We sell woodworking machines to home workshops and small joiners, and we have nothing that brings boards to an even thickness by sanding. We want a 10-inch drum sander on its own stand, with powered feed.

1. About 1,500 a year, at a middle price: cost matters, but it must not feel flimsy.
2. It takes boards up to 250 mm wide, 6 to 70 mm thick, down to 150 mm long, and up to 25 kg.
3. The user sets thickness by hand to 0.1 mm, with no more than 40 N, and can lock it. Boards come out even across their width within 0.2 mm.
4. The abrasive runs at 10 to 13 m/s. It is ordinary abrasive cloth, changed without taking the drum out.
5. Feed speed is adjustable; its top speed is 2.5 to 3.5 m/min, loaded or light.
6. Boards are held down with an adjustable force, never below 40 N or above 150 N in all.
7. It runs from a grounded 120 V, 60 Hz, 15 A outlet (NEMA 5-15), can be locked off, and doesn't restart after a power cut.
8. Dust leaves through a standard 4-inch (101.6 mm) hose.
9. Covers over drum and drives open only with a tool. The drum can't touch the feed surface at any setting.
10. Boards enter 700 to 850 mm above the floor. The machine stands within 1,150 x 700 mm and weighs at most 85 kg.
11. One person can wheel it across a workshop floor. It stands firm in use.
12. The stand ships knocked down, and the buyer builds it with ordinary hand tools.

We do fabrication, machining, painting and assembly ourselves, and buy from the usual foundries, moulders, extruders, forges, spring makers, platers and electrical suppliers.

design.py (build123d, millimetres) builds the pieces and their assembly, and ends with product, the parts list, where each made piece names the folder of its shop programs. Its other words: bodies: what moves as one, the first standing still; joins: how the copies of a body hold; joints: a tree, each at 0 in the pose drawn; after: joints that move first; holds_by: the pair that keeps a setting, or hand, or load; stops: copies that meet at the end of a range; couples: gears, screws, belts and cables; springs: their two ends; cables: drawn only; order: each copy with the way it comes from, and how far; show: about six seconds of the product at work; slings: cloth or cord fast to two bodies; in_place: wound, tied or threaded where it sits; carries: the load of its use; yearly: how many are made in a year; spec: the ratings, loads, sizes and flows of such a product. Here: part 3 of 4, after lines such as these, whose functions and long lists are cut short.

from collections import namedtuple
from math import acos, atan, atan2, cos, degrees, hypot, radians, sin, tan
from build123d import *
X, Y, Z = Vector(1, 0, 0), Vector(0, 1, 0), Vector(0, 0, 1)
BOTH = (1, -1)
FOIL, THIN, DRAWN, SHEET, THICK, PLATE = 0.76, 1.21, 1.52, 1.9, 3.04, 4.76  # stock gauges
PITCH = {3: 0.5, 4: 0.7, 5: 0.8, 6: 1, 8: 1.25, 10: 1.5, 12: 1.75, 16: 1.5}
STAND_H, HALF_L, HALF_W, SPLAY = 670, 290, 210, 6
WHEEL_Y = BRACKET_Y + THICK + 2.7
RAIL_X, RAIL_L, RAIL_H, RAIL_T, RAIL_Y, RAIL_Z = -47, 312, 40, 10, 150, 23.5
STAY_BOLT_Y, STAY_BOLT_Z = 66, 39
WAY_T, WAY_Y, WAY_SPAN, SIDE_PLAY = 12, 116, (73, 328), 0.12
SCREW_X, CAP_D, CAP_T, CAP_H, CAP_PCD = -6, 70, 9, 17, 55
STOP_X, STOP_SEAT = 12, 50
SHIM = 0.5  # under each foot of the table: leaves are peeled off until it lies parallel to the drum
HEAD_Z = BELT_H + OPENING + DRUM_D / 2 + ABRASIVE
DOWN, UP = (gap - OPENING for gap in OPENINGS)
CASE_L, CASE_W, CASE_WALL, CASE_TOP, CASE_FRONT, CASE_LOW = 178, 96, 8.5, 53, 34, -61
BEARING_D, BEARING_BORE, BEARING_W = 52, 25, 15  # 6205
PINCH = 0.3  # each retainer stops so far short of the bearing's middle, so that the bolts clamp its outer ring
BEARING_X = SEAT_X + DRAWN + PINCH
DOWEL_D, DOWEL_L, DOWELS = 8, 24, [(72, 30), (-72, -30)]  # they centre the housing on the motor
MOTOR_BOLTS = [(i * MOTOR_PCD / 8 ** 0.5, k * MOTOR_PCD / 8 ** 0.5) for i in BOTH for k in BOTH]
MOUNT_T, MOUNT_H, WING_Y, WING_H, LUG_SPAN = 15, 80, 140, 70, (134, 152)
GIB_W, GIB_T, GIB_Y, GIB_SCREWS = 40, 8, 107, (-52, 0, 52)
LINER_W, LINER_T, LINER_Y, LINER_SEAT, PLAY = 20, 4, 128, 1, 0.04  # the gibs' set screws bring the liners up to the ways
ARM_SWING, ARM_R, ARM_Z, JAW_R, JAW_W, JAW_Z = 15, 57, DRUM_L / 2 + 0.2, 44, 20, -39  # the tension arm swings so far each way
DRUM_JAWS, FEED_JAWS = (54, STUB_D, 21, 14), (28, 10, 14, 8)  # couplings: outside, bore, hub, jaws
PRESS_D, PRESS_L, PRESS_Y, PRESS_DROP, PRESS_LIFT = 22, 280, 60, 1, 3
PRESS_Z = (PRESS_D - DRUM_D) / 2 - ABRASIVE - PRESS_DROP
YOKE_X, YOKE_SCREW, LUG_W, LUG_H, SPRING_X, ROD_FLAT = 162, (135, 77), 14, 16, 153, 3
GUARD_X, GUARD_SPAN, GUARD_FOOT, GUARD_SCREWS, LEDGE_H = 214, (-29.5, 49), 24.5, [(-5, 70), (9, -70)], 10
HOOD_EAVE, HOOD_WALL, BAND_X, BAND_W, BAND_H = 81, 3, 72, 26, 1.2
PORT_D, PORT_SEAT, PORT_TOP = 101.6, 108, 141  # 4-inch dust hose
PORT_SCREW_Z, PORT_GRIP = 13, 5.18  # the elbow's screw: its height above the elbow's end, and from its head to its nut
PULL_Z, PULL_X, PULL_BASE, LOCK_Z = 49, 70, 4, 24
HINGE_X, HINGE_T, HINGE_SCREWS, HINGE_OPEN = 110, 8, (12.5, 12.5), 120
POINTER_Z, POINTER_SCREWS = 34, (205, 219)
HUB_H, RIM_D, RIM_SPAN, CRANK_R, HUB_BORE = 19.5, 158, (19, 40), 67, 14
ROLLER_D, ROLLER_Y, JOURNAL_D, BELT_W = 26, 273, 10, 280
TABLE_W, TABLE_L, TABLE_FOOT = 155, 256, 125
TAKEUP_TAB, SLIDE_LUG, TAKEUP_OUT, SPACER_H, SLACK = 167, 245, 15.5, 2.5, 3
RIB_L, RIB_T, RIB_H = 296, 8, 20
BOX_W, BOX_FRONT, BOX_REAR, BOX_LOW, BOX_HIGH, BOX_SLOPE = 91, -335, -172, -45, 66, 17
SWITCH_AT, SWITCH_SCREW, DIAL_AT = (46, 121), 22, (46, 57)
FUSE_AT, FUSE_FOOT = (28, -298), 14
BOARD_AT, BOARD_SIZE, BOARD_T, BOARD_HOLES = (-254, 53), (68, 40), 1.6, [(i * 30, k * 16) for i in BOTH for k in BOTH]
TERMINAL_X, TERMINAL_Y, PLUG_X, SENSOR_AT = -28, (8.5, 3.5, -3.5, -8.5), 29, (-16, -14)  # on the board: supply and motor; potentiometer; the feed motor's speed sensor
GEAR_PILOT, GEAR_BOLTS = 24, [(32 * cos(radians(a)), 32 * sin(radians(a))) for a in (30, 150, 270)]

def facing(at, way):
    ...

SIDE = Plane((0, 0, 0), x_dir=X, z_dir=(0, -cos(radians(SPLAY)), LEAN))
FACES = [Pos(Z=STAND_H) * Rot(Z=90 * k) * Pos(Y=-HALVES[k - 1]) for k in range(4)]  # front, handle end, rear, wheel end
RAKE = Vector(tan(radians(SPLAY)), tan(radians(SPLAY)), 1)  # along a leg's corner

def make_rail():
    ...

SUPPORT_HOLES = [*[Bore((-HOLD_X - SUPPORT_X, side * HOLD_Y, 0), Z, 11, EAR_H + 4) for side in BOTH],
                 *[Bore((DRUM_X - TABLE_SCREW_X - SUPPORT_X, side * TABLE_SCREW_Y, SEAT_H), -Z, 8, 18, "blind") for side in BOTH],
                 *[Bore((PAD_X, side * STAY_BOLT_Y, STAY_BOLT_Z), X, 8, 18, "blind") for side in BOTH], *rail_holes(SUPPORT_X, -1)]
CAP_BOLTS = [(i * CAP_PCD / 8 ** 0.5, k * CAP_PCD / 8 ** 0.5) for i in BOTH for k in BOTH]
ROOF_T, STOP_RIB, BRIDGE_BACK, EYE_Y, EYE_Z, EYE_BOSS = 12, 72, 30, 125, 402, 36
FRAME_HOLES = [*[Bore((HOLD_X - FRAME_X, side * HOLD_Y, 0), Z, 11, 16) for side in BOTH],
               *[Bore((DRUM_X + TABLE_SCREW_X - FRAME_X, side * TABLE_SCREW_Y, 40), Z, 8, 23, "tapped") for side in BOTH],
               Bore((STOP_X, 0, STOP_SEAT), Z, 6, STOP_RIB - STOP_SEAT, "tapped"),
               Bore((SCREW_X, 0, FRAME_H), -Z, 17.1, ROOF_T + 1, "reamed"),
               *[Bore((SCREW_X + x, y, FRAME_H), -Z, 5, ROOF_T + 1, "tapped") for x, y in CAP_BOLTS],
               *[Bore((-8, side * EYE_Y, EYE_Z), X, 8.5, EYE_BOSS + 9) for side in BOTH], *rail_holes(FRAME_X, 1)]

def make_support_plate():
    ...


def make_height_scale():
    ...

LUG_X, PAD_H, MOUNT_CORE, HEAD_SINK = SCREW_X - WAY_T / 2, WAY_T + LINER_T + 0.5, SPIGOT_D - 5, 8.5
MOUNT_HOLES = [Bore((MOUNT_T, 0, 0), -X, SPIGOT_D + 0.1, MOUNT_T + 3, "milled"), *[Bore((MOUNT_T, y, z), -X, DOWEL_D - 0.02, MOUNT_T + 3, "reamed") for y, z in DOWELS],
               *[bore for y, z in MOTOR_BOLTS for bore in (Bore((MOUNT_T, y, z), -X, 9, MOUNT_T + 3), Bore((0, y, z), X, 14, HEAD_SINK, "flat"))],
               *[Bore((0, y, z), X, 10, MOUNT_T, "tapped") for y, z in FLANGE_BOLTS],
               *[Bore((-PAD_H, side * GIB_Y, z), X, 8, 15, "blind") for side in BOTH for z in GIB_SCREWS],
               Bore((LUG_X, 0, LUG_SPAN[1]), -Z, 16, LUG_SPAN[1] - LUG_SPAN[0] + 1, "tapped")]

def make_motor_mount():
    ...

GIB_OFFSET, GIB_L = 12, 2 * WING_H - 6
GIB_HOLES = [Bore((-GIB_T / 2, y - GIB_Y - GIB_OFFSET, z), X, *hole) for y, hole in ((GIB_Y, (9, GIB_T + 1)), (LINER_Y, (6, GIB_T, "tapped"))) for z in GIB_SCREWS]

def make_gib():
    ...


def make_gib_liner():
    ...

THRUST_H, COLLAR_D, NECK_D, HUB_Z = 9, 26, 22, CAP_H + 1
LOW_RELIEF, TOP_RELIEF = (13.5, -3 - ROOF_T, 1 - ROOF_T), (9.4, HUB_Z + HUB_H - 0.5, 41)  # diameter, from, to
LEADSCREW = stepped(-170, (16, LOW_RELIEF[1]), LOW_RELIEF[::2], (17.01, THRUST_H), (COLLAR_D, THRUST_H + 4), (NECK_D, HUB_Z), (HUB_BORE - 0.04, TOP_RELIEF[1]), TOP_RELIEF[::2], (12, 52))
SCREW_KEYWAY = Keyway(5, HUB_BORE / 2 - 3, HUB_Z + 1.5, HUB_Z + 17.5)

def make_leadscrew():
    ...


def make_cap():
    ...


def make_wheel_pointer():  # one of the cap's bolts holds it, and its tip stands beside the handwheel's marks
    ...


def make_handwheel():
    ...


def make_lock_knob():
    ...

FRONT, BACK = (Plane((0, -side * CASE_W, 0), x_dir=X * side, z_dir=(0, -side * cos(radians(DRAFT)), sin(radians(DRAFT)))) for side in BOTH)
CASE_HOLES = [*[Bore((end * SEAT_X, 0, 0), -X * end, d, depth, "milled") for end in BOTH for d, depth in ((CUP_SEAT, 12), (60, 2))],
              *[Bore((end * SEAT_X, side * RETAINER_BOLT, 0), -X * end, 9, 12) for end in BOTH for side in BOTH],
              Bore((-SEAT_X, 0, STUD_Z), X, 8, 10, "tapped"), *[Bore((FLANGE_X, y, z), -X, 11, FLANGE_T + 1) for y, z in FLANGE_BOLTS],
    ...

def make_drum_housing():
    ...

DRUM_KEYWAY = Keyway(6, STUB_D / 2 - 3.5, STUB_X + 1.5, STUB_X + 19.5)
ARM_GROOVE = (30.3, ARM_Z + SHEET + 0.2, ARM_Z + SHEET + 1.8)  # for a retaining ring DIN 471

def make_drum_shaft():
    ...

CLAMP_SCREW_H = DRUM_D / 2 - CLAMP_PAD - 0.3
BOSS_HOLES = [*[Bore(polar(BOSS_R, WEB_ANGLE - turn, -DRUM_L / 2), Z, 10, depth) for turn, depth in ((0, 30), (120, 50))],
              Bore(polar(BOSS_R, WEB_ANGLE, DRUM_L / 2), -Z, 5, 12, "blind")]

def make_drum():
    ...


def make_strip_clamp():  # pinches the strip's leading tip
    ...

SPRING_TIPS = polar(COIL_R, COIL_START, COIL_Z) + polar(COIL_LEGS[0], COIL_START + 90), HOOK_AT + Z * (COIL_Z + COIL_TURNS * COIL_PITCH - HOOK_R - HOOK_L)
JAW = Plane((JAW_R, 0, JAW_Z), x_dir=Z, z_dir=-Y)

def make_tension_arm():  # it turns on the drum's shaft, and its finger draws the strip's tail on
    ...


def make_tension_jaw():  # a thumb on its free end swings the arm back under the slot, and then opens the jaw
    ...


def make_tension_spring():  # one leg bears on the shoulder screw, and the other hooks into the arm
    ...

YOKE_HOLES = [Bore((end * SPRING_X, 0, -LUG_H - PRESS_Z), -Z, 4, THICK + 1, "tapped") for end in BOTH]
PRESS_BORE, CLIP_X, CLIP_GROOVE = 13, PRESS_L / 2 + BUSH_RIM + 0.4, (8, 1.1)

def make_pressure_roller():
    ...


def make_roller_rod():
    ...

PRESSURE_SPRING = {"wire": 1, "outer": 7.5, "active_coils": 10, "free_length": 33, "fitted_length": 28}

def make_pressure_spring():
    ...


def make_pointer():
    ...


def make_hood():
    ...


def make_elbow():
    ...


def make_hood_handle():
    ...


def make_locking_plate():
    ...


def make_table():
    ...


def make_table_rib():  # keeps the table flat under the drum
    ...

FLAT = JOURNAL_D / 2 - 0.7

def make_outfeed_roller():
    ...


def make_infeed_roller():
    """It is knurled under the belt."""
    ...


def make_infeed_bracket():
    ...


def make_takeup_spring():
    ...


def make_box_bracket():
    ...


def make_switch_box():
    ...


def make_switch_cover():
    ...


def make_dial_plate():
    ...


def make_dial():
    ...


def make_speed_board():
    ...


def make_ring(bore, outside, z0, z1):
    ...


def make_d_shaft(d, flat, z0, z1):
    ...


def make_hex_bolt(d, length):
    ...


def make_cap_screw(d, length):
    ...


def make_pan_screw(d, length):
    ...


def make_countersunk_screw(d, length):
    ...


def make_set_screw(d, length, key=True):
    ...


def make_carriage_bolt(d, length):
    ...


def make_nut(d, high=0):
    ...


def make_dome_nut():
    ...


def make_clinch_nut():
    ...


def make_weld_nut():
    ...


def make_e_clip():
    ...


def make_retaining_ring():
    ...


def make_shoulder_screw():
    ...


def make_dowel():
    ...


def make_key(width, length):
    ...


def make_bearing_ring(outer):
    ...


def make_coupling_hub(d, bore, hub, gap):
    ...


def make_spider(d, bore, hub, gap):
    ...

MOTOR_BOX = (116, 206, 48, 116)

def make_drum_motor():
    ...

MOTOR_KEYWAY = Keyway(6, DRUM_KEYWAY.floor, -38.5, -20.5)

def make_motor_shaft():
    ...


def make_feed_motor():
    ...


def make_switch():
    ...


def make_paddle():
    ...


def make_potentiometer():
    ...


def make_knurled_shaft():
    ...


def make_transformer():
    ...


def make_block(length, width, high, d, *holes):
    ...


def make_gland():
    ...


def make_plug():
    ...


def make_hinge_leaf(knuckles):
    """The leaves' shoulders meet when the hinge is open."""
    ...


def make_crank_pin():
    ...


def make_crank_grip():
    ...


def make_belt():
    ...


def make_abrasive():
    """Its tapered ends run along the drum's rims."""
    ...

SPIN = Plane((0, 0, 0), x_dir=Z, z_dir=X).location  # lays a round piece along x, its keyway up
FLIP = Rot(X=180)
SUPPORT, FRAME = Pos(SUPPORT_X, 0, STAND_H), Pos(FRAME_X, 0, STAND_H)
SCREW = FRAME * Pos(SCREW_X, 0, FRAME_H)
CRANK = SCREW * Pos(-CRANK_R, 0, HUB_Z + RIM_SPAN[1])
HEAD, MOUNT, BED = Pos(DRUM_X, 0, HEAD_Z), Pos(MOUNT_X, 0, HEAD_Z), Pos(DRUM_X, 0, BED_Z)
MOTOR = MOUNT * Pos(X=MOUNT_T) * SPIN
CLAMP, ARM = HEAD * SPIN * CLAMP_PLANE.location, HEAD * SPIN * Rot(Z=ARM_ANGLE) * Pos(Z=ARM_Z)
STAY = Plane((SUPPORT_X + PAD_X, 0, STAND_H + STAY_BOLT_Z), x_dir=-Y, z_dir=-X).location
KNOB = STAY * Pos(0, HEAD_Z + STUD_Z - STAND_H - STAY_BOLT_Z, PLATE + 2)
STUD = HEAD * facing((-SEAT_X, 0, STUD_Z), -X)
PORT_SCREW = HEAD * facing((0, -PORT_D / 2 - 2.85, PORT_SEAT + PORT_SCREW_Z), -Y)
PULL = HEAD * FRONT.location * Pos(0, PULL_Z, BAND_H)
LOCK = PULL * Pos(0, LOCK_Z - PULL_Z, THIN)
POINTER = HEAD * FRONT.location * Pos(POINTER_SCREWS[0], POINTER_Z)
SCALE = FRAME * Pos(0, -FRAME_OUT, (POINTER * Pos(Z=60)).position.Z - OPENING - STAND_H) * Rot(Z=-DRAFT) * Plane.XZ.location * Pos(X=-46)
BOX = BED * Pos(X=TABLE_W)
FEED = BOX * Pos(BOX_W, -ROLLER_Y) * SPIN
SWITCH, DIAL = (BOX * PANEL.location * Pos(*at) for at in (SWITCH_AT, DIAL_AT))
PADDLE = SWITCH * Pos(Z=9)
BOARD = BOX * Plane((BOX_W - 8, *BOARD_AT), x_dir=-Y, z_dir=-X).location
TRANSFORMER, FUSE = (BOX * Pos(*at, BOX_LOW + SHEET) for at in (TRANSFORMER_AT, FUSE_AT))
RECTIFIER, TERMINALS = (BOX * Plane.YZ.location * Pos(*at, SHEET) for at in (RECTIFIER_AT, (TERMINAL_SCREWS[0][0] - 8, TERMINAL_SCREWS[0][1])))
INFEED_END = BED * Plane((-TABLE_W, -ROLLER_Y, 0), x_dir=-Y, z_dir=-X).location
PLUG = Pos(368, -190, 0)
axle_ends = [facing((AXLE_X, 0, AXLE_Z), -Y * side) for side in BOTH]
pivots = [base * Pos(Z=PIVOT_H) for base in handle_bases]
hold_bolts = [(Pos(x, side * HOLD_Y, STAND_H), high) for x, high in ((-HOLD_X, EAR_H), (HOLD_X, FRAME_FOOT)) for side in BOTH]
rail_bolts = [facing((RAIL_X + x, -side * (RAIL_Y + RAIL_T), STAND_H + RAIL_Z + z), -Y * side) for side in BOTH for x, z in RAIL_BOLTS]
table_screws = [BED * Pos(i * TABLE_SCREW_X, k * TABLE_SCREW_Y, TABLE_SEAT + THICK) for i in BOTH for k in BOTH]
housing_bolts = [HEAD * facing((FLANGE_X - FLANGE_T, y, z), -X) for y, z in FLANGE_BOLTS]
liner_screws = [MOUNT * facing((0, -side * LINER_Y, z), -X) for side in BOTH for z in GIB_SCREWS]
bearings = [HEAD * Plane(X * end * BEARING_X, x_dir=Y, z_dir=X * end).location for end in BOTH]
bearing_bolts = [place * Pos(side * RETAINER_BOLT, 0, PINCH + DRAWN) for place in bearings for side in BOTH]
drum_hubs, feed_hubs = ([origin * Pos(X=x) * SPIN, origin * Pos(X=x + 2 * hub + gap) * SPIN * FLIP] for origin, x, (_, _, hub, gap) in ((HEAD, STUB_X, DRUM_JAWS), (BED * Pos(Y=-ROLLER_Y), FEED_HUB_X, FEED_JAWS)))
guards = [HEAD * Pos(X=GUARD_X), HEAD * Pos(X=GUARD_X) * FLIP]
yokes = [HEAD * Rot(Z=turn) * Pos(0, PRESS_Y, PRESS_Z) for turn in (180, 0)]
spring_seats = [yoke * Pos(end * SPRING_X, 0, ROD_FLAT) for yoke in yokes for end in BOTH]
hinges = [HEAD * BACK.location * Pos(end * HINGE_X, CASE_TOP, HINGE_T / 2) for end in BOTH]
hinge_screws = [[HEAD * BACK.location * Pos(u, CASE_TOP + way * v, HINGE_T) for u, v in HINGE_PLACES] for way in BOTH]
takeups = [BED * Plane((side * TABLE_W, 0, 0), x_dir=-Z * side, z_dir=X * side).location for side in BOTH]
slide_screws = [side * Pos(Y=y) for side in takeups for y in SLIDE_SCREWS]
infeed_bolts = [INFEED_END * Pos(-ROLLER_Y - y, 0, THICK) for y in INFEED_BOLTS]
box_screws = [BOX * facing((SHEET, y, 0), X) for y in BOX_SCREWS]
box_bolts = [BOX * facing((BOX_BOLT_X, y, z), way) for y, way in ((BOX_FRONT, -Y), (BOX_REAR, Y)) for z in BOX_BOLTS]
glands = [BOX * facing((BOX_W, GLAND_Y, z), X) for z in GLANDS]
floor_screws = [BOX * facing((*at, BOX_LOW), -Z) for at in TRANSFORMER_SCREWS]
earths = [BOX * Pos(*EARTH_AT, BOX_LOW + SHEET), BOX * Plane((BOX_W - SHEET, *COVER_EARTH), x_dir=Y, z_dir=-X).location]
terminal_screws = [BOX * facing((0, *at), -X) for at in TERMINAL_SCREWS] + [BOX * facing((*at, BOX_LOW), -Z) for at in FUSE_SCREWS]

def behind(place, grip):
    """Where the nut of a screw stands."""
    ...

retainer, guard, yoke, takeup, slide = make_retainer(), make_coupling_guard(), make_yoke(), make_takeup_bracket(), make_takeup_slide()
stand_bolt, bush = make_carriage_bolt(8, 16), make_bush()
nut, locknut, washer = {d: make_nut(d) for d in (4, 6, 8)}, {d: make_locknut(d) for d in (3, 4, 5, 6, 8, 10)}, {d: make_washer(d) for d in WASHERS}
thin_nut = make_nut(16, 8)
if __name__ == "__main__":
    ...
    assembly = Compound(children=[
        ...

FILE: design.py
        *[Pos(RAIL_X, -side * (RAIL_Y + RAIL_T / 2), STAND_H + RAIL_Z) * make_rail() for side in BOTH],  # Rail
        *[place * washer[8] for place in rail_bolts],  # Rail washer
        *[place * Pos(Z=1.6) * make_hex_bolt(8, 25) for place in rail_bolts],  # Rail bolt
        *[place * Pos(Z=high) * make_hex_bolt(10, 35) for place, high in hold_bolts],  # Holding bolt
        *[behind(place, SHEET) * washer[10] for place, _ in hold_bolts],  # Holding washer
        *[behind(place, SHEET + 2) * locknut[10] for place, _ in hold_bolts],  # Holding nut
        FRAME * facing((STOP_X, 0, HEAD_Z - MOUNT_H + DOWN - STAND_H - 50), -Z) * make_pan_screw(6, 50),  # Stop screw-1
        FRAME * facing((STOP_X, 0, STOP_SEAT), -Z) * nut[6],  # Stop nut-1
        SCALE * make_height_scale(),  # Height scale-1
        STAY * make_support_plate(),  # Support plate-1
        *[STAY * Pos(side * STAY_BOLT_Y, 0, PLATE) * make_hex_bolt(8, 20) for side in BOTH],  # Plate bolt

        SCREW * make_ring(17.2, 30, 0, THRUST_H / 2),  # Thrust race-1
        SCREW * make_ring(17, 29.8, THRUST_H / 2, THRUST_H),  # Thrust ring-1
        SCREW * make_leadscrew(),  # Leadscrew-1
        behind(SCREW, ROOF_T + 0.1) * washer[16],  # Leadscrew washer-1
        *[behind(SCREW, ROOF_T + 3.1 + k * 8) * thin_nut for k in (0, 1)],  # End play nut
        *[MOUNT * Pos(LUG_X, 0, LUG_SPAN[1] + UP + k * 8) * thin_nut for k in (1, 0)],  # Top stop nut
        SCREW * make_cap(),  # Cap-1
        SCREW * Rot(Z=-45) * Pos(CAP_PCD / 2, 0, CAP_T) * make_wheel_pointer(),  # Wheel pointer-1
        *[SCREW * Pos(*at, CAP_T + THIN * (at == CAP_BOLTS[1])) * make_hex_bolt(5, 20) for at in CAP_BOLTS],  # Cap bolt
        SCREW * Pos(SCREW_KEYWAY.floor, 0, SCREW_KEYWAY.start) * make_key(5, 16),  # Handwheel key-1
        SCREW * Pos(Z=HUB_Z) * make_handwheel(),  # Handwheel-1
        SCREW * Pos(Z=HUB_Z + HUB_H) * washer[12],  # Handwheel washer-1
        SCREW * Pos(Z=HUB_Z + HUB_H + 2.5) * make_dome_nut(),  # Dome nut-1
        CRANK * make_ring(8, 9, -12, 0),  # Crank insert-1
        CRANK * make_crank_pin(),  # Crank pin-1
        CRANK * make_crank_grip(),  # Crank grip-1

        MOUNT * make_motor_mount(),  # Motor mount-1
        *[MOUNT * Rot(X=turn) * Pos(-PAD_H - GIB_T / 2, GIB_Y + GIB_OFFSET) * make_gib() for turn in (180, 0)],  # Gib
        *[MOUNT * facing((-PAD_H - GIB_T, -side * GIB_Y, z), -X) * make_cap_screw(8, 20) for side in BOTH for z in GIB_SCREWS],  # Gib screw
        *[MOUNT * Rot(X=turn) * Pos(-WAY_T - PLAY - LINER_T / 2, LINER_Y) * make_gib_liner() for turn in (180, 0)],  # Gib liner
        *[place * Pos(Z=WAY_T + PLAY + LINER_T - LINER_SEAT + 20) * make_set_screw(6, 20) for place in liner_screws],  # Liner screw
        *[place * Pos(Z=PAD_H + GIB_T) * nut[6] for place in liner_screws],  # Liner nut
        *[MOUNT * Pos(-DOWEL_L / 2, y, z) * SPIN * make_dowel() for y, z in DOWELS],  # Dowel
        MOTOR * make_drum_motor(),  # Drum motor-1
        MOTOR * make_motor_shaft(),  # Motor shaft-1
        *[MOUNT * facing((HEAD_SINK, y, z), -X) * make_cap_screw(8, 20) for y, z in MOTOR_BOLTS],  # Motor bolt
        HEAD * make_drum_housing(),  # Drum housing-1

        *[place * washer[10] for place in housing_bolts],  # Housing washer
        *[place * Pos(Z=2) * make_hex_bolt(10, 25) for place in housing_bolts],  # Housing bolt
        HEAD * SPIN * make_drum(),  # Drum-1
        HEAD * SPIN * make_drum_shaft(),  # Drum shaft-1
        HEAD * SPIN * make_abrasive(),  # Abrasive strip-1
        CLAMP * make_strip_clamp(),  # Strip clamp-1
        CLAMP * Pos(Z=CLAMP_SCREW_H) * make_countersunk_screw(4, 16),  # Clamp screw-1
        behind(CLAMP, FOIL) * locknut[4],  # Clamp nut-1
        ARM * make_tension_arm(),  # Tension arm-1
        ARM * JAW.location * make_tension_jaw(),  # Tension jaw-1
        ARM * JAW.location * Pos(Z=FOIL) * make_pan_screw(4, 8),  # Jaw screw-1
        behind(ARM * JAW.location, SHEET) * locknut[4],  # Jaw nut-1
        HEAD * SPIN * Pos(Z=ARM_GROOVE[1]) * make_retaining_ring(),  # Retaining ring-1
        ARM * make_tension_spring(),  # Tension spring-1
        HEAD * SPIN * Pos(BOSS_HOLES[-1].at) * make_shoulder_screw(),  # Shoulder screw-1
        *[place * turn * Pos(Z=PINCH) * retainer for turn in (FLIP, Location()) for place in bearings],  # Retainer
        *[place * Pos(Z=-BEARING_W / 2) * make_bearing_ring(False) for place in bearings],  # Bearing inner ring
        *[place * Pos(Z=-BEARING_W / 2) * make_bearing_ring(True) for place in bearings],  # Bearing outer ring
        *[place * make_carriage_bolt(8, 25) for place in bearing_bolts],  # Retainer bolt
        *[behind(place, BEARING_X + PINCH + DRAWN - CASE_L + CASE_WALL) * locknut[8] for place in bearing_bolts],  # Retainer nut
        *[place * Pos(way.floor, 0, way.start) * make_key(6, 18) for place, way in ((HEAD * SPIN, DRUM_KEYWAY), (MOTOR, MOTOR_KEYWAY))],  # Coupling key
        *[place * make_coupling_hub(*DRUM_JAWS) for place in drum_hubs],  # Drum coupling hub
        drum_hubs[0] * Pos(Z=DRUM_JAWS[2]) * make_spider(*DRUM_JAWS),  # Drum coupling damper-1
        *[place * facing((DRUM_KEYWAY.floor + 14, 0, DRUM_JAWS[2] / 2), X) * make_set_screw(6, 8) for place in drum_hubs],  # Drum set screw
        *[place * guard for place in guards],  # Coupling guard
        *[place * Pos(*at, LEDGE_H + THIN) * make_pan_screw(5, 10) for place in guards for at in GUARD_SCREWS],  # Guard screw
        *[place * yoke for place in yokes],  # Yoke
        *[place * facing((end * YOKE_SCREW[0], YOKE_SCREW[1] - PRESS_Y, -LUG_H - PRESS_Z - THICK), -Z) * make_cap_screw(5, 16) for place in yokes for end in BOTH],  # Yoke screw
        *[place * SPIN * make_roller_rod() for place in yokes],  # Roller rod
        *[place * facing(X * end * CLIP_X, X * end) * make_e_clip() for place in yokes for end in BOTH],  # Rod clip
        *[place * SPIN * make_pressure_roller() for place in yokes],  # Pressure roller
        *[place * facing(X * end * PRESS_L / 2, X * end) * bush for place in yokes for end in BOTH],  # Roller bush
        *[place * make_pressure_spring() for place in spring_seats],  # Pressure spring
        *[place * Pos(Z=38) * make_hex_bolt(4, 45) for place in spring_seats],  # Pressure screw

        *[place * Pos(Z=PRESSURE_SPRING["fitted_length"]) * locknut[4] for place in spring_seats],  # Pressure nut
        POINTER * make_pointer(),  # Pointer-1
        *[HEAD * FRONT.location * Pos(x, POINTER_Z, THIN) * make_pan_screw(4, 8) for x in POINTER_SCREWS],  # Pointer screw
        STUD * Pos(Z=36.5) * make_set_screw(8, 45, key=False),  # Stud-1
        STUD * nut[8],  # Stud nut-1
        STUD * Pos(Z=6.8) * make_nut(8, 4),  # Backing nut-1
        STUD * Pos(Z=10.8) * washer[8],  # Backing washer-1
        KNOB * make_ring(8.4, 24, -2, 0),  # Knob washer-1
        KNOB * make_lock_knob(),  # Lock knob-1
        KNOB * FLIP * make_ring(8, 9, -12, 0),  # Knob insert-1

        HEAD * make_hood(),  # Hood-1
        HEAD * Pos(Z=PORT_SEAT) * make_elbow(),  # Elbow-1
        PORT_SCREW * make_pan_screw(4, 12),  # Elbow screw-1
        behind(PORT_SCREW, PORT_GRIP) * locknut[4],  # Elbow nut-1
        PULL * make_locking_plate(),  # Locking plate-1
        PULL * Pos(Z=THIN) * make_hood_handle(),  # Hood handle-1
        *[PULL * Pos(end * PULL_X, 0, THIN + PULL_BASE) * make_cap_screw(8, 25) for end in BOTH],  # Handle screw
        *[behind(PULL * Pos(X=end * PULL_X), BAND_H + HOOD_WALL) * washer[8] for end in BOTH],  # Handle washer
        *[behind(PULL * Pos(X=end * PULL_X), BAND_H + HOOD_WALL + 1.6) * locknut[8] for end in BOTH],  # Handle nut
        LOCK * make_cap_screw(6, 12),  # Hood screw-1
        *[place * make_hinge_leaf([(-10, 10)]) for place in hinges],  # Hood leaf
        *[place * Rot(Z=180) * make_hinge_leaf([(-20, -10.2), (10.2, 20)]) for place in hinges],  # Housing leaf
        *[place * make_countersunk_screw(5, 20) for place in hinge_screws[0]],  # Hinge screw
        *[behind(place, HINGE_T + HOOD_WALL) * washer[5] for place in hinge_screws[0]],  # Hinge washer
        *[behind(place, HINGE_T + HOOD_WALL + 1) * locknut[5] for place in hinge_screws[0]],  # Hinge nut
        *[place * make_countersunk_screw(5, 16) for place in hinge_screws[1]],  # Leaf screw

        BED * make_table(),  # Table-1
        BED * Pos(Z=ROLLER_D / 2 - THICK - RIB_H / 2) * make_table_rib(),  # Table rib-1
        *[behind(place, THICK) * make_ring(8.4, 20, 0, SHIM) for place in table_screws],  # Table shim
        *[place * washer[8] for place in table_screws],  # Table washer
        *[place * Pos(Z=1.6) * make_cap_screw(8, 20) for place in table_screws],  # Table screw
        BED * Pos(Y=-ROLLER_Y) * SPIN * make_infeed_roller(),  # Infeed roller-1
        BED * Pos(Y=ROLLER_Y) * SPIN * make_outfeed_roller(),  # Outfeed roller-1
        BED * make_belt(),  # Belt-1
        *[BED * facing((side * TABLE_W, end * ROLLER_Y, 0), -X * side) * bush for end in BOTH for side in BOTH],  # Conveyor bush
        INFEED_END * make_infeed_bracket(),  # Infeed bracket-1
        *[place * make_carriage_bolt(6, 16) for place in infeed_bolts],  # Infeed bolt
        *[behind(place, 2 * THICK) * locknut[6] for place in infeed_bolts],  # Infeed nut
        *[side * Pos(Y=TAKEUP_TAB) * takeup for side in takeups],  # Take-up bracket
        *[side * facing((0, TAKEUP_TAB - SHEET, TAKEUP_OUT), -Y) * make_clinch_nut() for side in takeups],  # Take-up nut
        *[place * make_ring(5.3, 8, 0, SPACER_H) for place in slide_screws],  # Spacer
        *[side * Pos(0, SLIDE_LUG, SPACER_H) * slide for side in takeups],  # Take-up slide
        *[place * Pos(Z=SPACER_H + THICK) * make_cap_screw(5, 16) for place in slide_screws],  # Slide screw
        *[behind(place, THICK) * locknut[5] for place in slide_screws],  # Slide nut
        *[side * facing((0, TAKEUP_TAB, TAKEUP_OUT), Y) * make_takeup_spring() for side in takeups],  # Take-up spring
        *[side * facing((0, SLIDE_LUG + THICK, TAKEUP_OUT), Y) * make_cap_screw(6, 90) for side in takeups],  # Take-up screw

        BOX * make_box_bracket(),  # Box bracket-1
        *[place * make_pan_screw(6, 16) for place in box_screws],  # Box screw
        *[behind(place, SHEET + THICK) * locknut[6] for place in box_screws],  # Box nut
        BOX * make_switch_box(),  # Switch box-1
        *[place * make_hex_bolt(8, 12) for place in box_bolts],  # Cover bolt
        *[behind(place, 2 * SHEET) * make_weld_nut() for place in box_bolts],  # Cover nut
        FEED * make_feed_motor(),  # Feed motor-1
        FEED * make_d_shaft(JOURNAL_D, FLAT, -43, 12),  # Feed shaft-1
        *[BOX * facing((BOX_W - SHEET, y - ROLLER_Y, z), -X) * make_hex_bolt(6, 12) for y, z in GEAR_BOLTS],  # Feed motor bolt
        *[place * make_coupling_hub(*FEED_JAWS) for place in feed_hubs],  # Feed coupling hub
        feed_hubs[0] * Pos(Z=FEED_JAWS[2]) * make_spider(*FEED_JAWS),  # Feed coupling damper-1
        *[place * facing((FLAT + 8, 0, FEED_JAWS[2] / 2), X) * make_set_screw(5, 8) for place in feed_hubs],  # Feed set screw
        SWITCH * make_switch(),  # Switch-1
        PADDLE * make_paddle(),  # Paddle-1
        SWITCH * make_switch_cover(),  # Switch cover-1
        *[SWITCH * Pos(0, k * SWITCH_SCREW, THIN) * make_pan_screw(4, 10) for k in BOTH],  # Switch screw
        DIAL * make_dial_plate(),  # Dial plate-1
        DIAL * make_potentiometer(),  # Potentiometer-1
        DIAL * make_knurled_shaft(),  # Potentiometer shaft-1
        DIAL * Pos(Z=FOIL) * make_nut(7, 2),  # Potentiometer nut-1
        DIAL * Pos(Z=1.5) * make_dial(),  # Dial-1
        BOARD * make_speed_board(),  # Speed board-1
        *[BOARD * Pos(*at, -8) * make_ring(3, 4.2, 0, 8) for at in BOARD_HOLES],  # Standoff
        *[BOARD * Pos(*at, BOARD_T) * make_pan_screw(3, 6) for at in BOARD_HOLES],  # Board screw
        TRANSFORMER * make_transformer(),  # Transformer-1
        *[place * make_pan_screw(4, 10) for place in floor_screws],  # Floor screw
        *[behind(place, SHEET + 1) * locknut[4] for place in floor_screws],  # Floor nut
        *[behind(place, SHEET) * make_pan_screw(4, 12) for place in earths],  # Earth screw
        *[place * make_ring(4.3, 8, 0, 0.5) for place in earths],  # Earth washer
        *[place * Pos(Z=z) * nut[4] for place in earths for z in (0.5, 4.5)],  # Earth nut
        *[place * make_ring(4.3, 8, 3.7, 4.5) for place in earths],  # Earth terminal
        RECTIFIER * make_block(29, 29, 11, 5, (0, 0)),  # Rectifier-1
        behind(RECTIFIER, SHEET) * make_pan_screw(4, 20),  # Rectifier screw-1
        RECTIFIER * Pos(Z=11) * locknut[4],  # Rectifier nut-1
        TERMINALS * make_block(30, 17, 13, 3.4, (8, 0), (-8, 0)),  # Terminal block-1
        FUSE * make_block(36, 12, 13, 3.4, (FUSE_FOOT, 0), (-FUSE_FOOT, 0)),  # Fuse holder-1
        *[place * make_pan_screw(3, 20) for place in terminal_screws],  # Terminal screw
        *[behind(place, SHEET + 13) * locknut[3] for place in terminal_screws],  # Terminal nut
        *[place * make_gland() for place in glands],  # Gland
        *[behind(place, SHEET) * thin_nut for place in glands],  # Gland nut
        PLUG * make_plug(),  # Plug-1
    ])


def copies(name, *numbers):
    return [f"{name}-{k}" for k in numbers]


def every(*names):
    """All copies of these pieces: "Gib*2" gives Gib-1 and Gib-2."""
    return [copy for name, _, count in (n.partition("*") for n in names) for copy in copies(name, *range(1, int(count or 1) + 1))]


def put(names, way, travel):
    return {"put": every(names) if isinstance(names, str) and not names.startswith("@") else names if isinstance(names, list) else [names], "from": tuple(way), "travel": travel}


def led(names, *path):
    return {"put": names, "path": [tuple(move) for move in path]}


def group(name, *steps):
    return {"group": name, "steps": steps}


def first(*names):
    return {"put": every(*names)}


def earth_stud(k, way):
    return put([f"Earth screw-{k}"], -way, 15), *[put([copy], way, 12) for copy in (f"Earth washer-{k}", f"Earth nut-{2 * k - 1}", f"Earth terminal-{k}", f"Earth nut-{2 * k}")]


def spot(place, *at):
    return tuple((place * Pos(*at or (0, 0, 0))).position)


def out(place):
    return place.z_axis.direction


def hinge(name, on, place, axis, **more):
    return {"name": name, "type": "hinge", "on": on, "moves": name, "at": spot(place), "axis": tuple(axis), **more}


def made(material, finish, *names, **more):
    return {name: {"folder": name.lower().replace(" ", "_").replace("-", ""), "material": material, "finish": finish, **more} for name in names}


def bought(what, *names, **more):
    return {name: {"bought": what, **more} for name in names}


def thread(d, start, end, male=False, pitch=0):
    return {"male": male, "d": d, "pitch": pitch or PITCH[d], "from": tuple(start), "to": tuple(end)}


def tapped(bores):
    return [thread(d, Vector(at), Vector(at) + along * depth) for at, along, d, depth, kind in bores if kind in ("tapped", "blind")]


def carriage_bolt(d, length, *names):
    return bought(f"ISO 8678 M{d}x{length} carriage bolt", *names, material="steel", finish=ZINC, threads=[thread(d, -Z * 3, -Z * length, True)])


def cable(d, colour, *points):
    """Through points on the base, or (body, point)."""
    bodies, spots = zip(*[p if isinstance(p[0], str) else ("base", p) for p in points])
    ways = [(Vector(spots[min(k + 1, len(spots) - 1)]) - spots[max(k - 1, 0)]).normalized() for k in range(len(spots))]
    return {"d": d, "finish": f"{colour} rubber", "through": [[body, p, tuple(way)] for body, p, way in zip(bodies, spots, ways)]}


PAINT, PLASTIC, RUBBER, ZINC = "light grey paint", "light grey plastic", "light grey rubber", "zinc steel"
NORMALS = [out(face * SIDE.location) for face in FACES]
TURNS = 360 / PITCH[16]
DRUM_MOTOR = "induction motor 120 V 60 Hz 1100 W 1700 rpm, frame 80, face FT130, shaft 19 x 40, with capacitor and 12 A breaker"
FEED_MOTOR = "worm gear motor 24 V DC 1.25 A 30 W 36 rpm with Hall speed sensor"
PADDLE_SWITCH, POT = "keyed 2-pole paddle switch 125 V 20 A with no-volt release", "potentiometer 100k, 16 mm, knurled shaft 6"
inlet, motor_outlet, feed_outlet = (spot(gland, 0, 0, -11) for gland in glands)
poles, taps = ([spot(TERMINALS, u, v, 7) for u in (-12, -4, 4, 12)] for v in (8.5, -8.5))  # both sides of: neutral, neutral, live, live


def through_gland(k, reach=40):
    return [spot(glands[k], 0, 0, z) for z in (-11, 8, reach)]


motor_cord = [*through_gland(1), (300, -150, 735), (370, 40, 715), (385, 125, 860), ("head", spot(MOTOR, 100, -95, 172)), ("head", spot(MOTOR, 100, -MOTOR_BOX[2], 172))]

product = {
    "name": "10-inch drum sander with stand",
    "yearly": 1500,
    "pieces": {
        **made("steel DC01", PAINT, "Long top brace", "Short top brace", "Long lower brace", "Short lower brace", "Switch box", "Switch cover", "Coupling guard"),
        **made("mild steel S235", PAINT, "Front wheel leg", "Rear wheel leg", "Front handle leg", "Rear handle leg", "Front wheel bracket", "Rear wheel bracket",
               "Handle base", "Handle bracket", "Handle", "Rail", "Support plate", "Table", "Table rib", "Box bracket"),
        **made("steel DC01", ZINC, "Retainer", "Pointer", "Wheel pointer", "Locking plate"),
        **made("mild steel S235", ZINC, "Axle", "Infeed bracket", "Take-up bracket", "Take-up slide", "Pressure roller", "Tension arm"),
        **made("mild steel S235", ZINC, "Yoke", threads=tapped(YOKE_HOLES)),
        **made("aluminium A356", PAINT, "Conveyor support", threads=tapped(SUPPORT_HOLES)),
        **made("aluminium A356", PAINT, "Frame", threads=tapped(FRAME_HOLES)),

        **made("aluminium A356", PAINT, "Drum housing", threads=tapped(CASE_HOLES)),
        **made("cast iron", PAINT, "Motor mount", threads=tapped(MOUNT_HOLES)),
        **made("steel C45", "steel", "Leadscrew", threads=[thread(16, Z * LEADSCREW[0][1], Z * LOW_RELIEF[1], True), thread(12, Z * TOP_RELIEF[2], Z * LEADSCREW[-1][1], True)]),
        **made("steel C45", "steel", "Drum shaft"),
        **made("steel C45", "steel", "Gib", threads=tapped(GIB_HOLES)),
        **made("brass C360", "brass", "Gib liner"),
        **made("free-cutting steel 11SMnPb30", ZINC, "Cap", "Roller rod", "Infeed roller", "Outfeed roller"),
        **made("aluminium 6061-T6", "aluminium", "Drum", threads=tapped(BOSS_HOLES)),
        **made("aluminium 5052-H32", "aluminium", "Height scale", "Dial plate"),
        **made("spring steel", "steel", "Pressure spring", "Take-up spring"),
        **made("spring steel", "blackened steel", "Strip clamp", "Tension jaw", flexible=True),
        **made("spring steel", "steel", "Tension spring", flexible=True),
        **made("ABS", PLASTIC, "Hood", "Dial"),
        **made("PA6-GF30", PLASTIC, "Handwheel", "Lock knob", "Hood handle"),
        **made("HDPE", PLASTIC, "Elbow"),
        **made("rubber", RUBBER, "Foot", "Grip"),

        **bought(DRUM_MOTOR, "Drum motor", material="aluminium", finish=PAINT, grams=15000,
                 threads=[thread(8, (*at, 0), (*at, 16)) for at in MOTOR_BOLTS]),
        **bought(DRUM_MOTOR, "Motor shaft", material="steel", finish="steel"),
        **bought(FEED_MOTOR, "Feed motor", material="aluminium", finish=PAINT, grams=1800, threads=[thread(6, (z, -y, 0), (z, -y, 13)) for y, z in GEAR_BOLTS]),
        **bought(FEED_MOTOR, "Feed shaft", material="steel", finish="steel"),
        **bought(PADDLE_SWITCH, "Switch", material="PA6", finish="dark grey plastic", threads=[thread(4, (0, k * SWITCH_SCREW, -SHEET), (0, k * SWITCH_SCREW, -SHEET - 6)) for k in BOTH]),
        **bought(PADDLE_SWITCH, "Paddle", material="PA6", finish=PLASTIC),
        **bought(POT, "Potentiometer", material="steel", finish=ZINC, threads=[thread(7, -Z * SHEET, Z * 4, True, 0.75)]),
        **bought(POT, "Potentiometer shaft", material="aluminium", finish="aluminium"),
        **bought("panel nut M7x0.75", "Potentiometer nut", material="steel", finish=ZINC, threads=[thread(7, Z * 0, Z * 2, pitch=0.75)]),
        **bought("transformer 120 V to 20 V 56 VA with thermal fuse", "Transformer", material="steel", finish="blackened steel", grams=1100),  # rectified and smoothed, it gives 24 V
        **bought("bridge rectifier module 200 V 10 A, metal case", "Rectifier", material="aluminium", finish="aluminium", grams=20),
        **bought("terminal block, 4-pole, 300 V 20 A", "Terminal block", material="PA6", finish="white plastic"),
        **bought("covered fuse holder with fuse 5 x 20, T 0.63 A 250 V", "Fuse holder", material="PA6", finish="black plastic"),
        **bought("serrated tooth washer DIN 6798 M4", "Earth washer", material="spring steel", finish=ZINC),
        **bought("ring terminal M4", "Earth terminal", material="copper", finish="copper"),
        **bought("mains plug NEMA 5-15P on 14 AWG cord", "Plug", material="PVC", finish="black plastic"),
        **bought("jaw coupling hub 54, bore 19", "Drum coupling hub", material="aluminium", finish="aluminium", threads=[thread(6, (27, 0, 10.5), (12.3, 0, 10.5))]),
        **bought("jaw coupling hub 28, bore 10", "Feed coupling hub", material="aluminium", finish="aluminium", threads=[thread(5, (14, 0, 7), (5, 0, 7))]),
        **bought("jaw coupling spider 54", "Drum coupling damper", material="rubber NBR", finish="black rubber"),
        **bought("jaw coupling spider 28", "Feed coupling damper", material="rubber NBR", finish="black rubber"),
        **bought("sealed ball bearing 6205-2RS", "Bearing inner ring", "Bearing outer ring", material="bearing steel 100Cr6", finish="steel"),
        **bought("thrust ball bearing 51103", "Thrust race", "Thrust ring", material="bearing steel 100Cr6", finish="steel"),
        **bought("sintered bronze flanged bush 10x14x8", "Roller bush", "Conveyor bush", material="sintered bronze", finish="bronze"),
        **bought("rubber-tyred wheel 135 x 38, bore 12", "Wheel", material="PP", finish=PLASTIC, grams=450),
        **bought("revolving handle M8", "Crank pin", material="steel", finish=ZINC, threads=[thread(8, Z * 0, -Z * 11, True)]),
        **bought("revolving handle M8", "Crank grip", material="PA6", finish=PLASTIC),
        **bought("nylon hinge 40 x 40 with 120 degree stop", "Hood leaf", "Housing leaf", material="PA6", finish=PLASTIC),
        **bought("abrasive conveyor belt 280 x 1174", "Belt", material="fabric", finish="light grey fabric"),
        **bought("abrasive cloth strip 82 x 1585, 80 grit", "Abrasive strip", material="fabric", finish="#8a5a44 fabric"),
        **bought("split pin ISO 1234 4x20", "Split pin", material="steel", finish=ZINC, set=True),
        **bought("retaining ring DIN 471 32x1.5", "Retaining ring", material="spring steel", finish="blackened steel", flexible=True),
        **bought("shoulder screw ISO 7379 6x10 with M5", "Shoulder screw", material="steel", finish="blackened steel", threads=[thread(5, Z * 0, -Z * 9.5, True)]),
        **bought("laminated shim washer 8.4 x 20 x 0.5, in leaves of 0.05", "Table shim", material="steel", finish="steel"),
        **bought("parallel key DIN 6885 5x5x16", "Handwheel key", material="steel", finish="steel"),

        **bought("parallel key DIN 6885 6x6x18", "Coupling key", material="steel", finish="steel"),
        **bought("spacer ring 5.3 x 8 x 2.5", "Spacer", material="steel", finish=ZINC),
        **bought("large washer ISO 7093 M8", "Knob washer", material="steel", finish=ZINC),
        **bought("weld nut DIN 929 M8", "Cover nut", material="steel", finish=PAINT, threads=[thread(8, -Z * 0.9, Z * 5.6)]),
        **carriage_bolt(8, 16, "Stand bolt"), **carriage_bolt(8, 25, "Retainer bolt"), **carriage_bolt(6, 16, "Infeed bolt"),
        **{name: {"bought": size} for size, *names in [
            ("ISO4017 M4x45", "Pressure screw"), ("ISO4017 M5x20", "Cap bolt"), ("ISO4017 M6x12", "Feed motor bolt"), ("ISO4017 M8x12", "Cover bolt"), ("ISO4017 M8x16", "Bracket bolt"), ("ISO4017 M8x20", "Plate bolt"),
            ("ISO4017 M8x25", "Rail bolt"), ("ISO4017 M10x25", "Housing bolt"), ("ISO4017 M10x35", "Holding bolt"), ("ISO2338 8x24", "Dowel"), ("ISO4026 M6x20", "Liner screw"),
            ("ISO4762 M5x16", "Slide screw", "Yoke screw"), ("ISO4762 M6x12", "Hood screw"), ("ISO4762 M6x90", "Take-up screw"),
            ("ISO4762 M8x20", "Gib screw", "Table screw", "Motor bolt"), ("ISO4762 M8x25", "Handle screw"),
            ("ISO7045 M3x6", "Board screw"), ("ISO7045 M3x20", "Terminal screw"), ("ISO7045 M4x8", "Pointer screw", "Jaw screw"), ("ISO7045 M4x10", "Switch screw", "Floor screw"), ("ISO7045 M4x12", "Earth screw", "Elbow screw"),
            ("ISO7045 M4x20", "Rectifier screw"), ("ISO7045 M5x10", "Guard screw"), ("ISO7045 M6x12", "Base screw"), ("ISO7045 M6x16", "Box screw"),
            ("ISO7045 M6x40", "Pivot screw"), ("ISO7045 M6x50", "Stop screw"),
            ("ISO10642 M4x16", "Clamp screw"), ("ISO10642 M5x16", "Leaf screw"), ("ISO10642 M5x20", "Hinge screw"), ("ISO4026 M5x8", "Feed set screw"), ("ISO4026 M6x8", "Drum set screw"), ("ROD M8x45", "Stud"),
            ("ISO4032 M4", "Earth nut"), ("ISO4032 M6", "Stop nut", "Liner nut"), ("ISO4032 M8", "Stud nut"),
            ("ISO4035 M8", "Backing nut"), ("ISO4035 M16x1.5", "End play nut", "Top stop nut", "Gland nut"), ("DIN1587 M12", "Dome nut"),
            ("ISO10511 M3", "Terminal nut"), ("ISO10511 M4", "Elbow nut", "Clamp nut", "Jaw nut", "Pressure nut", "Floor nut", "Rectifier nut"),
            ("ISO7040 M5", "Slide nut", "Hinge nut"), ("ISO7040 M6", "Base nut", "Pivot nut", "Infeed nut", "Box nut"),
            ("ISO7040 M8", "Stand nut", "Bracket nut", "Retainer nut", "Handle nut"), ("ISO7040 M10", "Holding nut"),
            ("ISO7089 M5", "Hinge washer"), ("ISO7089 M8", "Rail washer", "Table washer", "Backing washer", "Handle washer"),
            ("ISO7089 M10", "Holding washer", "Housing washer"), ("ISO7089 M12", "Wheel washer", "Handwheel washer"),
            ("ISO7089 M16", "Leadscrew washer"), ("DIN6799 8", "Rod clip"), ("INSERT M8x12", "Crank insert", "Knob insert"), ("CLINCH M6", "Take-up nut"), ("STANDOFF M3x8", "Standoff"),
            ("GLAND M16", "Gland")] for name in names},
        **made("FR4", "green plastic", "Speed board"),
    },
    "bodies": {
        "base": ["Frame-1"],
        "head": every("Motor mount", "Gib*2", "Gib screw*6", "Gib liner*2", "Liner screw*6", "Liner nut*6", "Dowel*2", "Drum motor", "Motor bolt*4", "Drum housing", "Housing washer*4", "Housing bolt*4",
                      "Retainer*4", "Bearing outer ring*2", "Retainer bolt*4", "Retainer nut*4", "Coupling guard*2", "Guard screw*4", "Yoke*2", "Yoke screw*4", "Pressure spring*4", "Pressure screw*4",
                      "Pressure nut*4", "Pointer", "Pointer screw*2", "Stud", "Stud nut", "Backing nut", "Backing washer", "Knob washer", "Housing leaf*2", "Leaf screw*4"),
        "drum": every("Drum", "Drum shaft", "Abrasive strip", "Strip clamp", "Clamp screw", "Clamp nut", "Retaining ring", "Tension spring", "Shoulder screw", "Bearing inner ring*2", "Coupling key*2",
                      "Drum coupling hub*2", "Drum coupling damper", "Drum set screw*2", "Motor shaft"),
        "tension arm": every("Tension arm", "Tension jaw", "Jaw screw", "Jaw nut"),
        "handwheel": every("Leadscrew", "Thrust ring", "Leadscrew washer", "End play nut*2", "Top stop nut*2", "Handwheel key", "Handwheel", "Handwheel washer", "Dome nut", "Crank insert", "Crank pin"),
        "crank grip": every("Crank grip"),
        "lock knob": every("Lock knob", "Knob insert"),
        "hood": every("Hood", "Elbow", "Elbow screw", "Elbow nut", "Locking plate", "Hood handle", "Handle screw*2", "Handle washer*2", "Handle nut*2", "Hood leaf*2", "Hinge screw*4", "Hinge washer*4", "Hinge nut*4"),
        "hood screw": every("Hood screw"),
        "feed": every("Infeed roller", "Feed coupling hub*2", "Feed coupling damper", "Feed set screw*2", "Feed shaft"),
        "take-up": every("Take-up bracket*2", "Take-up nut*2", "Conveyor bush*2"),
        **{f"take-up screw {k}": copies("Take-up screw", k) for k in (1, 2)},
        "outfeed": every("Outfeed roller"),
        "switch": every("Paddle"),
        "dial": every("Dial", "Potentiometer shaft"),
        **{f"{side} {body}": names for k, side in ((1, "front"), (2, "rear")) for body, names in {
            "wheel": copies("Wheel", k),
            "handle": [f"{name}-{k}" for name in ("Handle", "Handle bracket", "Grip")],
            "rod": [f"Roller rod-{k}", *copies("Rod clip", 2 * k - 1, 2 * k)],
            "roller": [f"Pressure roller-{k}", *copies("Roller bush", 2 * k - 1, 2 * k)]}.items()},
    },
    "joins": [  # set screws, the pressure nuts, and screws in tapped holes other than the settings, also get thread-locking compound
        *[[f"Foot-{k + 1}", f"{leg} leg-1", "press"] for k, leg in enumerate(("Front wheel", "Front handle", "Rear handle", "Rear wheel"))],
        *[join for k in (1, 2) for join in (
            [f"Handle bracket-{k}", f"Handle-{k}", "weld"],  # MIG
            [f"Grip-{k}", f"Handle-{k}", "press"], [f"Bearing inner ring-{k}", "Drum shaft-1", "press"], [f"Dowel-{k}", "Motor mount-1", "press"],
            [f"Take-up nut-{k}", f"Take-up bracket-{k}", "press"],  # self-clinching, like the standoffs: the sheet flows into its groove
            [f"Conveyor bush-{k}", f"Take-up bracket-{k}", "press"])],
        *[join for k in (1, 2, 3, 4) for join in (
            [f"Roller bush-{k}", f"Pressure roller-{(k + 1) // 2}", "press"], [f"Rod clip-{k}", f"Roller rod-{(k + 1) // 2}", "snap"],
            [f"Cover nut-{k}", "Box bracket-1", "weld"], [f"Standoff-{k}", "Switch box-1", "press"])],
        ["Conveyor bush-3", "Box bracket-1", "press"], ["Conveyor bush-4", "Infeed bracket-1", "press"], ["Drum shaft-1", "Drum-1", "press"], ["Thrust ring-1", "Leadscrew-1", "press"],
        ["Crank insert-1", "Handwheel-1", "press"], ["Knob insert-1", "Lock knob-1", "press"],  # knurled inserts, melted in
        ["Elbow-1", "Hood-1", "snap"],  # it swivels behind the nubs to face the hose, and then its screw holds it
        ["Retaining ring-1", "Drum shaft-1", "snap"],
        ["Dial-1", "Potentiometer shaft-1", "press"], ["Table rib-1", "Table-1", "weld"], ["Height scale-1", "Frame-1", "glue"], ["Dial plate-1", "Switch box-1", "glue"],
    ],
    "joints": [  # the stop screw, the liner screws and the pressure screws stand as set
        {"name": "head", "type": "slide", "on": "base", "moves": "head", "at": spot(MOUNT), "axis": (0, 0, 1), "range": [DOWN, UP], "after": {"lock knob": 180},
         "holds_by": ["Knob washer-1", "Support plate-1"]},
        hinge("handwheel", "base", SCREW, -Z, range=[DOWN * TURNS, UP * TURNS], after={"lock knob": 180}),
        hinge("crank grip", "handwheel", CRANK, Z),
        {**hinge("lock knob", "head", KNOB, -X, range=[0, 15 * 360], comes_out=True), "type": "screw", "pitch": PITCH[8]},
        hinge("drum", "head", HEAD, -X),
        hinge("tension arm", "drum", ARM, X, range=[-ARM_SWING, ARM_SWING]),  # the taut strip holds it at 0, and it goes on as the cloth stretches
        {**hinge("hood screw", "head", LOCK, out(LOCK), range=[0, 20 * 360], comes_out=True), "type": "screw", "pitch": PITCH[6]},  # free after 11 turns, then pulled out
        hinge("hood", "head", hinges[0], -X, range=[0, HINGE_OPEN], after={"hood screw": 20 * 360}, holds_by="hand"),
        hinge("feed", "base", BED * Pos(Y=-ROLLER_Y), -X),
        {"name": "take-up", "type": "slide", "on": "base", "moves": "take-up", "at": spot(BED, 0, ROLLER_Y, 0), "axis": (0, 1, 0), "range": [-SLACK, 0],
         "after": {f"take-up screw {k}": SLACK * 360 for k in (1, 2)}, "holds_by": ["Take-up screw-1", "Take-up slide-1"]},
        *[{**hinge(f"take-up screw {k}", "take-up", side * Pos(0, SLIDE_LUG, TAKEUP_OUT), Y, range=[0, 9 * 360], comes_out=True), "type": "screw", "pitch": PITCH[6]}
          for k, side in enumerate(takeups, 1)],
        hinge("outfeed", "take-up", BED * Pos(Y=ROLLER_Y), -X),
        hinge("switch", "base", PADDLE, -X, range=[0, 45], holds_by=["Paddle-1", "Switch-1"]),
        hinge("dial", "base", DIAL, -out(DIAL), range=[-150, 150]),
        *[joint for k, side in enumerate(("front", "rear")) for joint in (
            hinge(f"{side} wheel", "base", axle_ends[k] * Pos(Z=WHEEL_Y), Y),
            hinge(f"{side} handle", "base", pivots[k], Y, range=[0, 90], holds_by="posed"),  # the pivot's locknut is left just slack
            {"name": f"{side} rod", "type": "slide", "on": "head", "moves": f"{side} rod", "at": spot(yokes[k]), "axis": (0, 0, 1), "range": [0, PRESS_LIFT]},
            hinge(f"{side} roller", f"{side} rod", yokes[k], X))],
    ],
    "stops": [
        {"joint": "head", "at": DOWN, "between": ["Motor mount-1", "Stop screw-1"]}, {"joint": "head", "at": UP, "between": ["Motor mount-1", "Top stop nut-2"]},
        {"joint": "hood", "at": 0, "between": ["Hood-1", "Drum housing-1"]}, {"joint": "hood", "at": HINGE_OPEN, "between": ["Hood leaf-1", "Housing leaf-1"]},
        {"joint": "take-up", "at": 0, "between": ["Outfeed roller-1", "Belt-1"]}, {"joint": "take-up", "at": -SLACK, "between": ["Take-up screw-1", "Take-up slide-1"]},
        *[stop for k, side in ((1, "front"), (2, "rear")) for stop in (
            {"joint": f"{side} handle", "at": 0, "between": [f"Handle bracket-{k}", f"Handle base-{k}"]},
            {"joint": f"{side} handle", "at": 90, "between": [f"Grip-{k}", f"Base screw-{2 * k}"]},
            *[{"joint": f"{side} rod", "at": at, "between": [f"Roller rod-{k}", f"Yoke-{k}"]} for at in (0, PRESS_LIFT)])],
        *[{"joint": "tension arm", "at": way * ARM_SWING, "between": ["Tension arm-1", "Shoulder screw-1"]} for way in BOTH],
    ],
    "slings": [["Abrasive strip-1", "drum", "tension arm"]],
    "couples": [
        {"follows": "head", "drive": "handwheel", "ratio": 1 / TURNS, "between": ["Motor mount-1", "Leadscrew-1"]},
        {"follows": "outfeed", "drive": "feed", "between": ["Outfeed roller-1", "Infeed roller-1"], "belt": "Belt-1"},
    ],
    "springs": [
        *[{"copy": f"Pressure spring-{k + 1}", "from": ["front rod" if k < 2 else "rear rod", spot(place)], "to": ["head", spot(place, 0, 0, PRESSURE_SPRING["fitted_length"])]} for k, place in enumerate(spring_seats)],
        {"copy": "Tension spring-1", "from": ["drum", spot(ARM, *SPRING_TIPS[0])], "to": ["tension arm", spot(ARM, *SPRING_TIPS[1])]},
        *[{"copy": f"Take-up spring-{k}", "from": ["take-up", spot(side, 0, TAKEUP_TAB, TAKEUP_OUT)], "to": ["base", spot(side, 0, SLIDE_LUG, TAKEUP_OUT)]} for k, side in enumerate(takeups, 1)],
    ],
    "cables": [
        cable(9, "black", spot(PLUG, 0, 0, 12), (350, -170, 40), (375, -150, 300), (332, -140, 640), (290, -150, 725), *through_gland(0)[::-1]),
        cable(9, "black", *motor_cord),
        cable(6, "black", *through_gland(2, 32), (236, -190, 790), spot(FEED, 45, -60, 48)),
        cable(2.5, "black", inlet, spot(BOX, 70, -186, 20), spot(SWITCH, 6, 8, -36), spot(SWITCH, 6, 8, -26)),
        cable(2.5, "white", inlet, spot(BOX, 62, -182, 22), spot(SWITCH, -6, 8, -38), spot(SWITCH, -6, 8, -26)),
        cable(2.5, "black", spot(SWITCH, 6, -8, -26), spot(SWITCH, 6, -8, -38), spot(BOX, 34, -270, 56), spot(BOX, 10, -292, 34), poles[3]),
        cable(2.5, "white", spot(SWITCH, -6, -8, -26), spot(SWITCH, -6, -8, -38), spot(BOX, 26, -290, 48), spot(BOX, 10, -318, 20), poles[0]),
        *[cable(2.5, colour, taps[k], spot(TERMINALS, u, -16, 7), taps[k + 1]) for colour, k, u in (("white", 0, -8), ("black", 2, 8))],
        cable(2.5, "green", inlet, spot(BOX, 81, -230, -38), spot(BOX, 79, -300, -39), spot(earths[0], 4, 0, 4.1)),
        cable(2.5, "black", poles[2], spot(BOX, 7, -300, 20), spot(BOX, 6, -250, 22), spot(BOX, 30, -205, 24), motor_outlet),
        cable(2.5, "white", poles[1], spot(BOX, 7, -306, 25), spot(BOX, 6, -250, 26), spot(BOX, 30, -200, 28), motor_outlet),
        cable(2.5, "green", spot(earths[0], 0, -4, 4.1), spot(BOX, 66, -324, -32), spot(earths[1], -4, 0, 4.1)),
        cable(2.5, "green", spot(earths[0], 0, 4, 4.1), spot(BOX, 75, -296, -39), spot(BOX, 79, -222, -34), *motor_cord),
        cable(2, "black", taps[3], spot(BOX, 12, -294, -20), spot(FUSE, -7, 0, 13)),
        cable(2, "black", spot(FUSE, 7, 0, 13), spot(BOX, 28, -286, -36), spot(BOX, 10, -262, -34), spot(BOX, 11, -240, 4), spot(TRANSFORMER, -24, -8, 45)),
        cable(2, "white", poles[0], spot(BOX, 9, -300, 28), spot(BOX, 10, -240, 18), spot(TRANSFORMER, -24, 8, 45)),
        *[cable(2, "yellow", spot(TRANSFORMER, 24, k * 8, 45), spot(BOX, 55, -218 + k * 8, 26), spot(RECTIFIER, k * 9, k * 9, 22), spot(RECTIFIER, k * 9, k * 9, 11)) for k in BOTH],
        *[cable(2, colour, spot(RECTIFIER, k * 9, -k * 9, 11), spot(RECTIFIER, k * 9, -k * 9, 28), spot(BOARD, TERMINAL_X, y, 24), spot(BOARD, TERMINAL_X, y, BOARD_T))
          for k, colour, y in zip(BOTH, ("red", "blue"), TERMINAL_Y)],
        *[cable(2, colour, spot(BOARD, TERMINAL_X, y, BOARD_T), spot(BOARD, TERMINAL_X - 4, y, 18), spot(glands[2], 0, 0, -24), feed_outlet) for colour, y in zip(("red", "blue"), TERMINAL_Y[2:])],
        *[cable(1.2, "grey", spot(DIAL, k * 4, 0, -12), spot(DIAL, k * 4, 0, -22), spot(BOARD, PLUG_X, k * 2.5, 16), spot(BOARD, PLUG_X, k * 2.5, BOARD_T)) for k in (-1, 0, 1)],
        *[cable(1.2, "grey", spot(BOARD, SENSOR_AT[0], SENSOR_AT[1] + k * 2.5, BOARD_T), spot(BOARD, SENSOR_AT[0] - 4, SENSOR_AT[1] + k * 2.5, 18), spot(glands[2], 0, 0, -24), feed_outlet) for k in (-1, 0, 1)],
    ],
    "order": [
        # Stand
        first("Front wheel leg"), put(copies("Long top brace", 1) + copies("Long lower brace", 1), -NORMALS[0], 100), put("Front handle leg", NORMALS[0], 110),
        *[put([f"Short top brace-{k}", f"Short lower brace-{k}"], -NORMALS[2 * k - 1], 100) for k in (1, 2)],
        put(every("Rear handle leg", "Rear wheel leg"), NORMALS[2], 110), led(["Long top brace-2"], (0, 10 * tan(radians(SPLAY)), -10), -NORMALS[2] * 100), put(["Long lower brace-2"], -NORMALS[2], 100),
        *[put(copies(name, *range(8 * k + 1, 8 * k + 9)), NORMALS[k] * way, 20) for k in range(4) for name, way in (("Stand bolt", 1), ("Stand nut", -1))],

        *[put([f"Foot-{k + 1}"], -RAKE.rotate(Axis.Z, 90 * k), 25) for k in range(4)],
        put(every("Front wheel bracket", "Rear wheel bracket"), NORMALS[3], 20), put("Bracket bolt*4", NORMALS[3], 20), put("Bracket nut*4", -NORMALS[3], 15), put("Axle", -Y, 560),
        *[step for k, way in ((1, -Y), (2, Y)) for step in (put([f"Wheel washer-{k}"], way, 60), put([f"Wheel-{k}"], way, 60), put([f"Wheel washer-{k + 2}"], way, 20))],
        put("Split pin*2", Z, 25), put("Handle base*2", NORMALS[1], 20), put("Base screw*4", NORMALS[1], 45), put("Base nut*4", -NORMALS[1], 15),
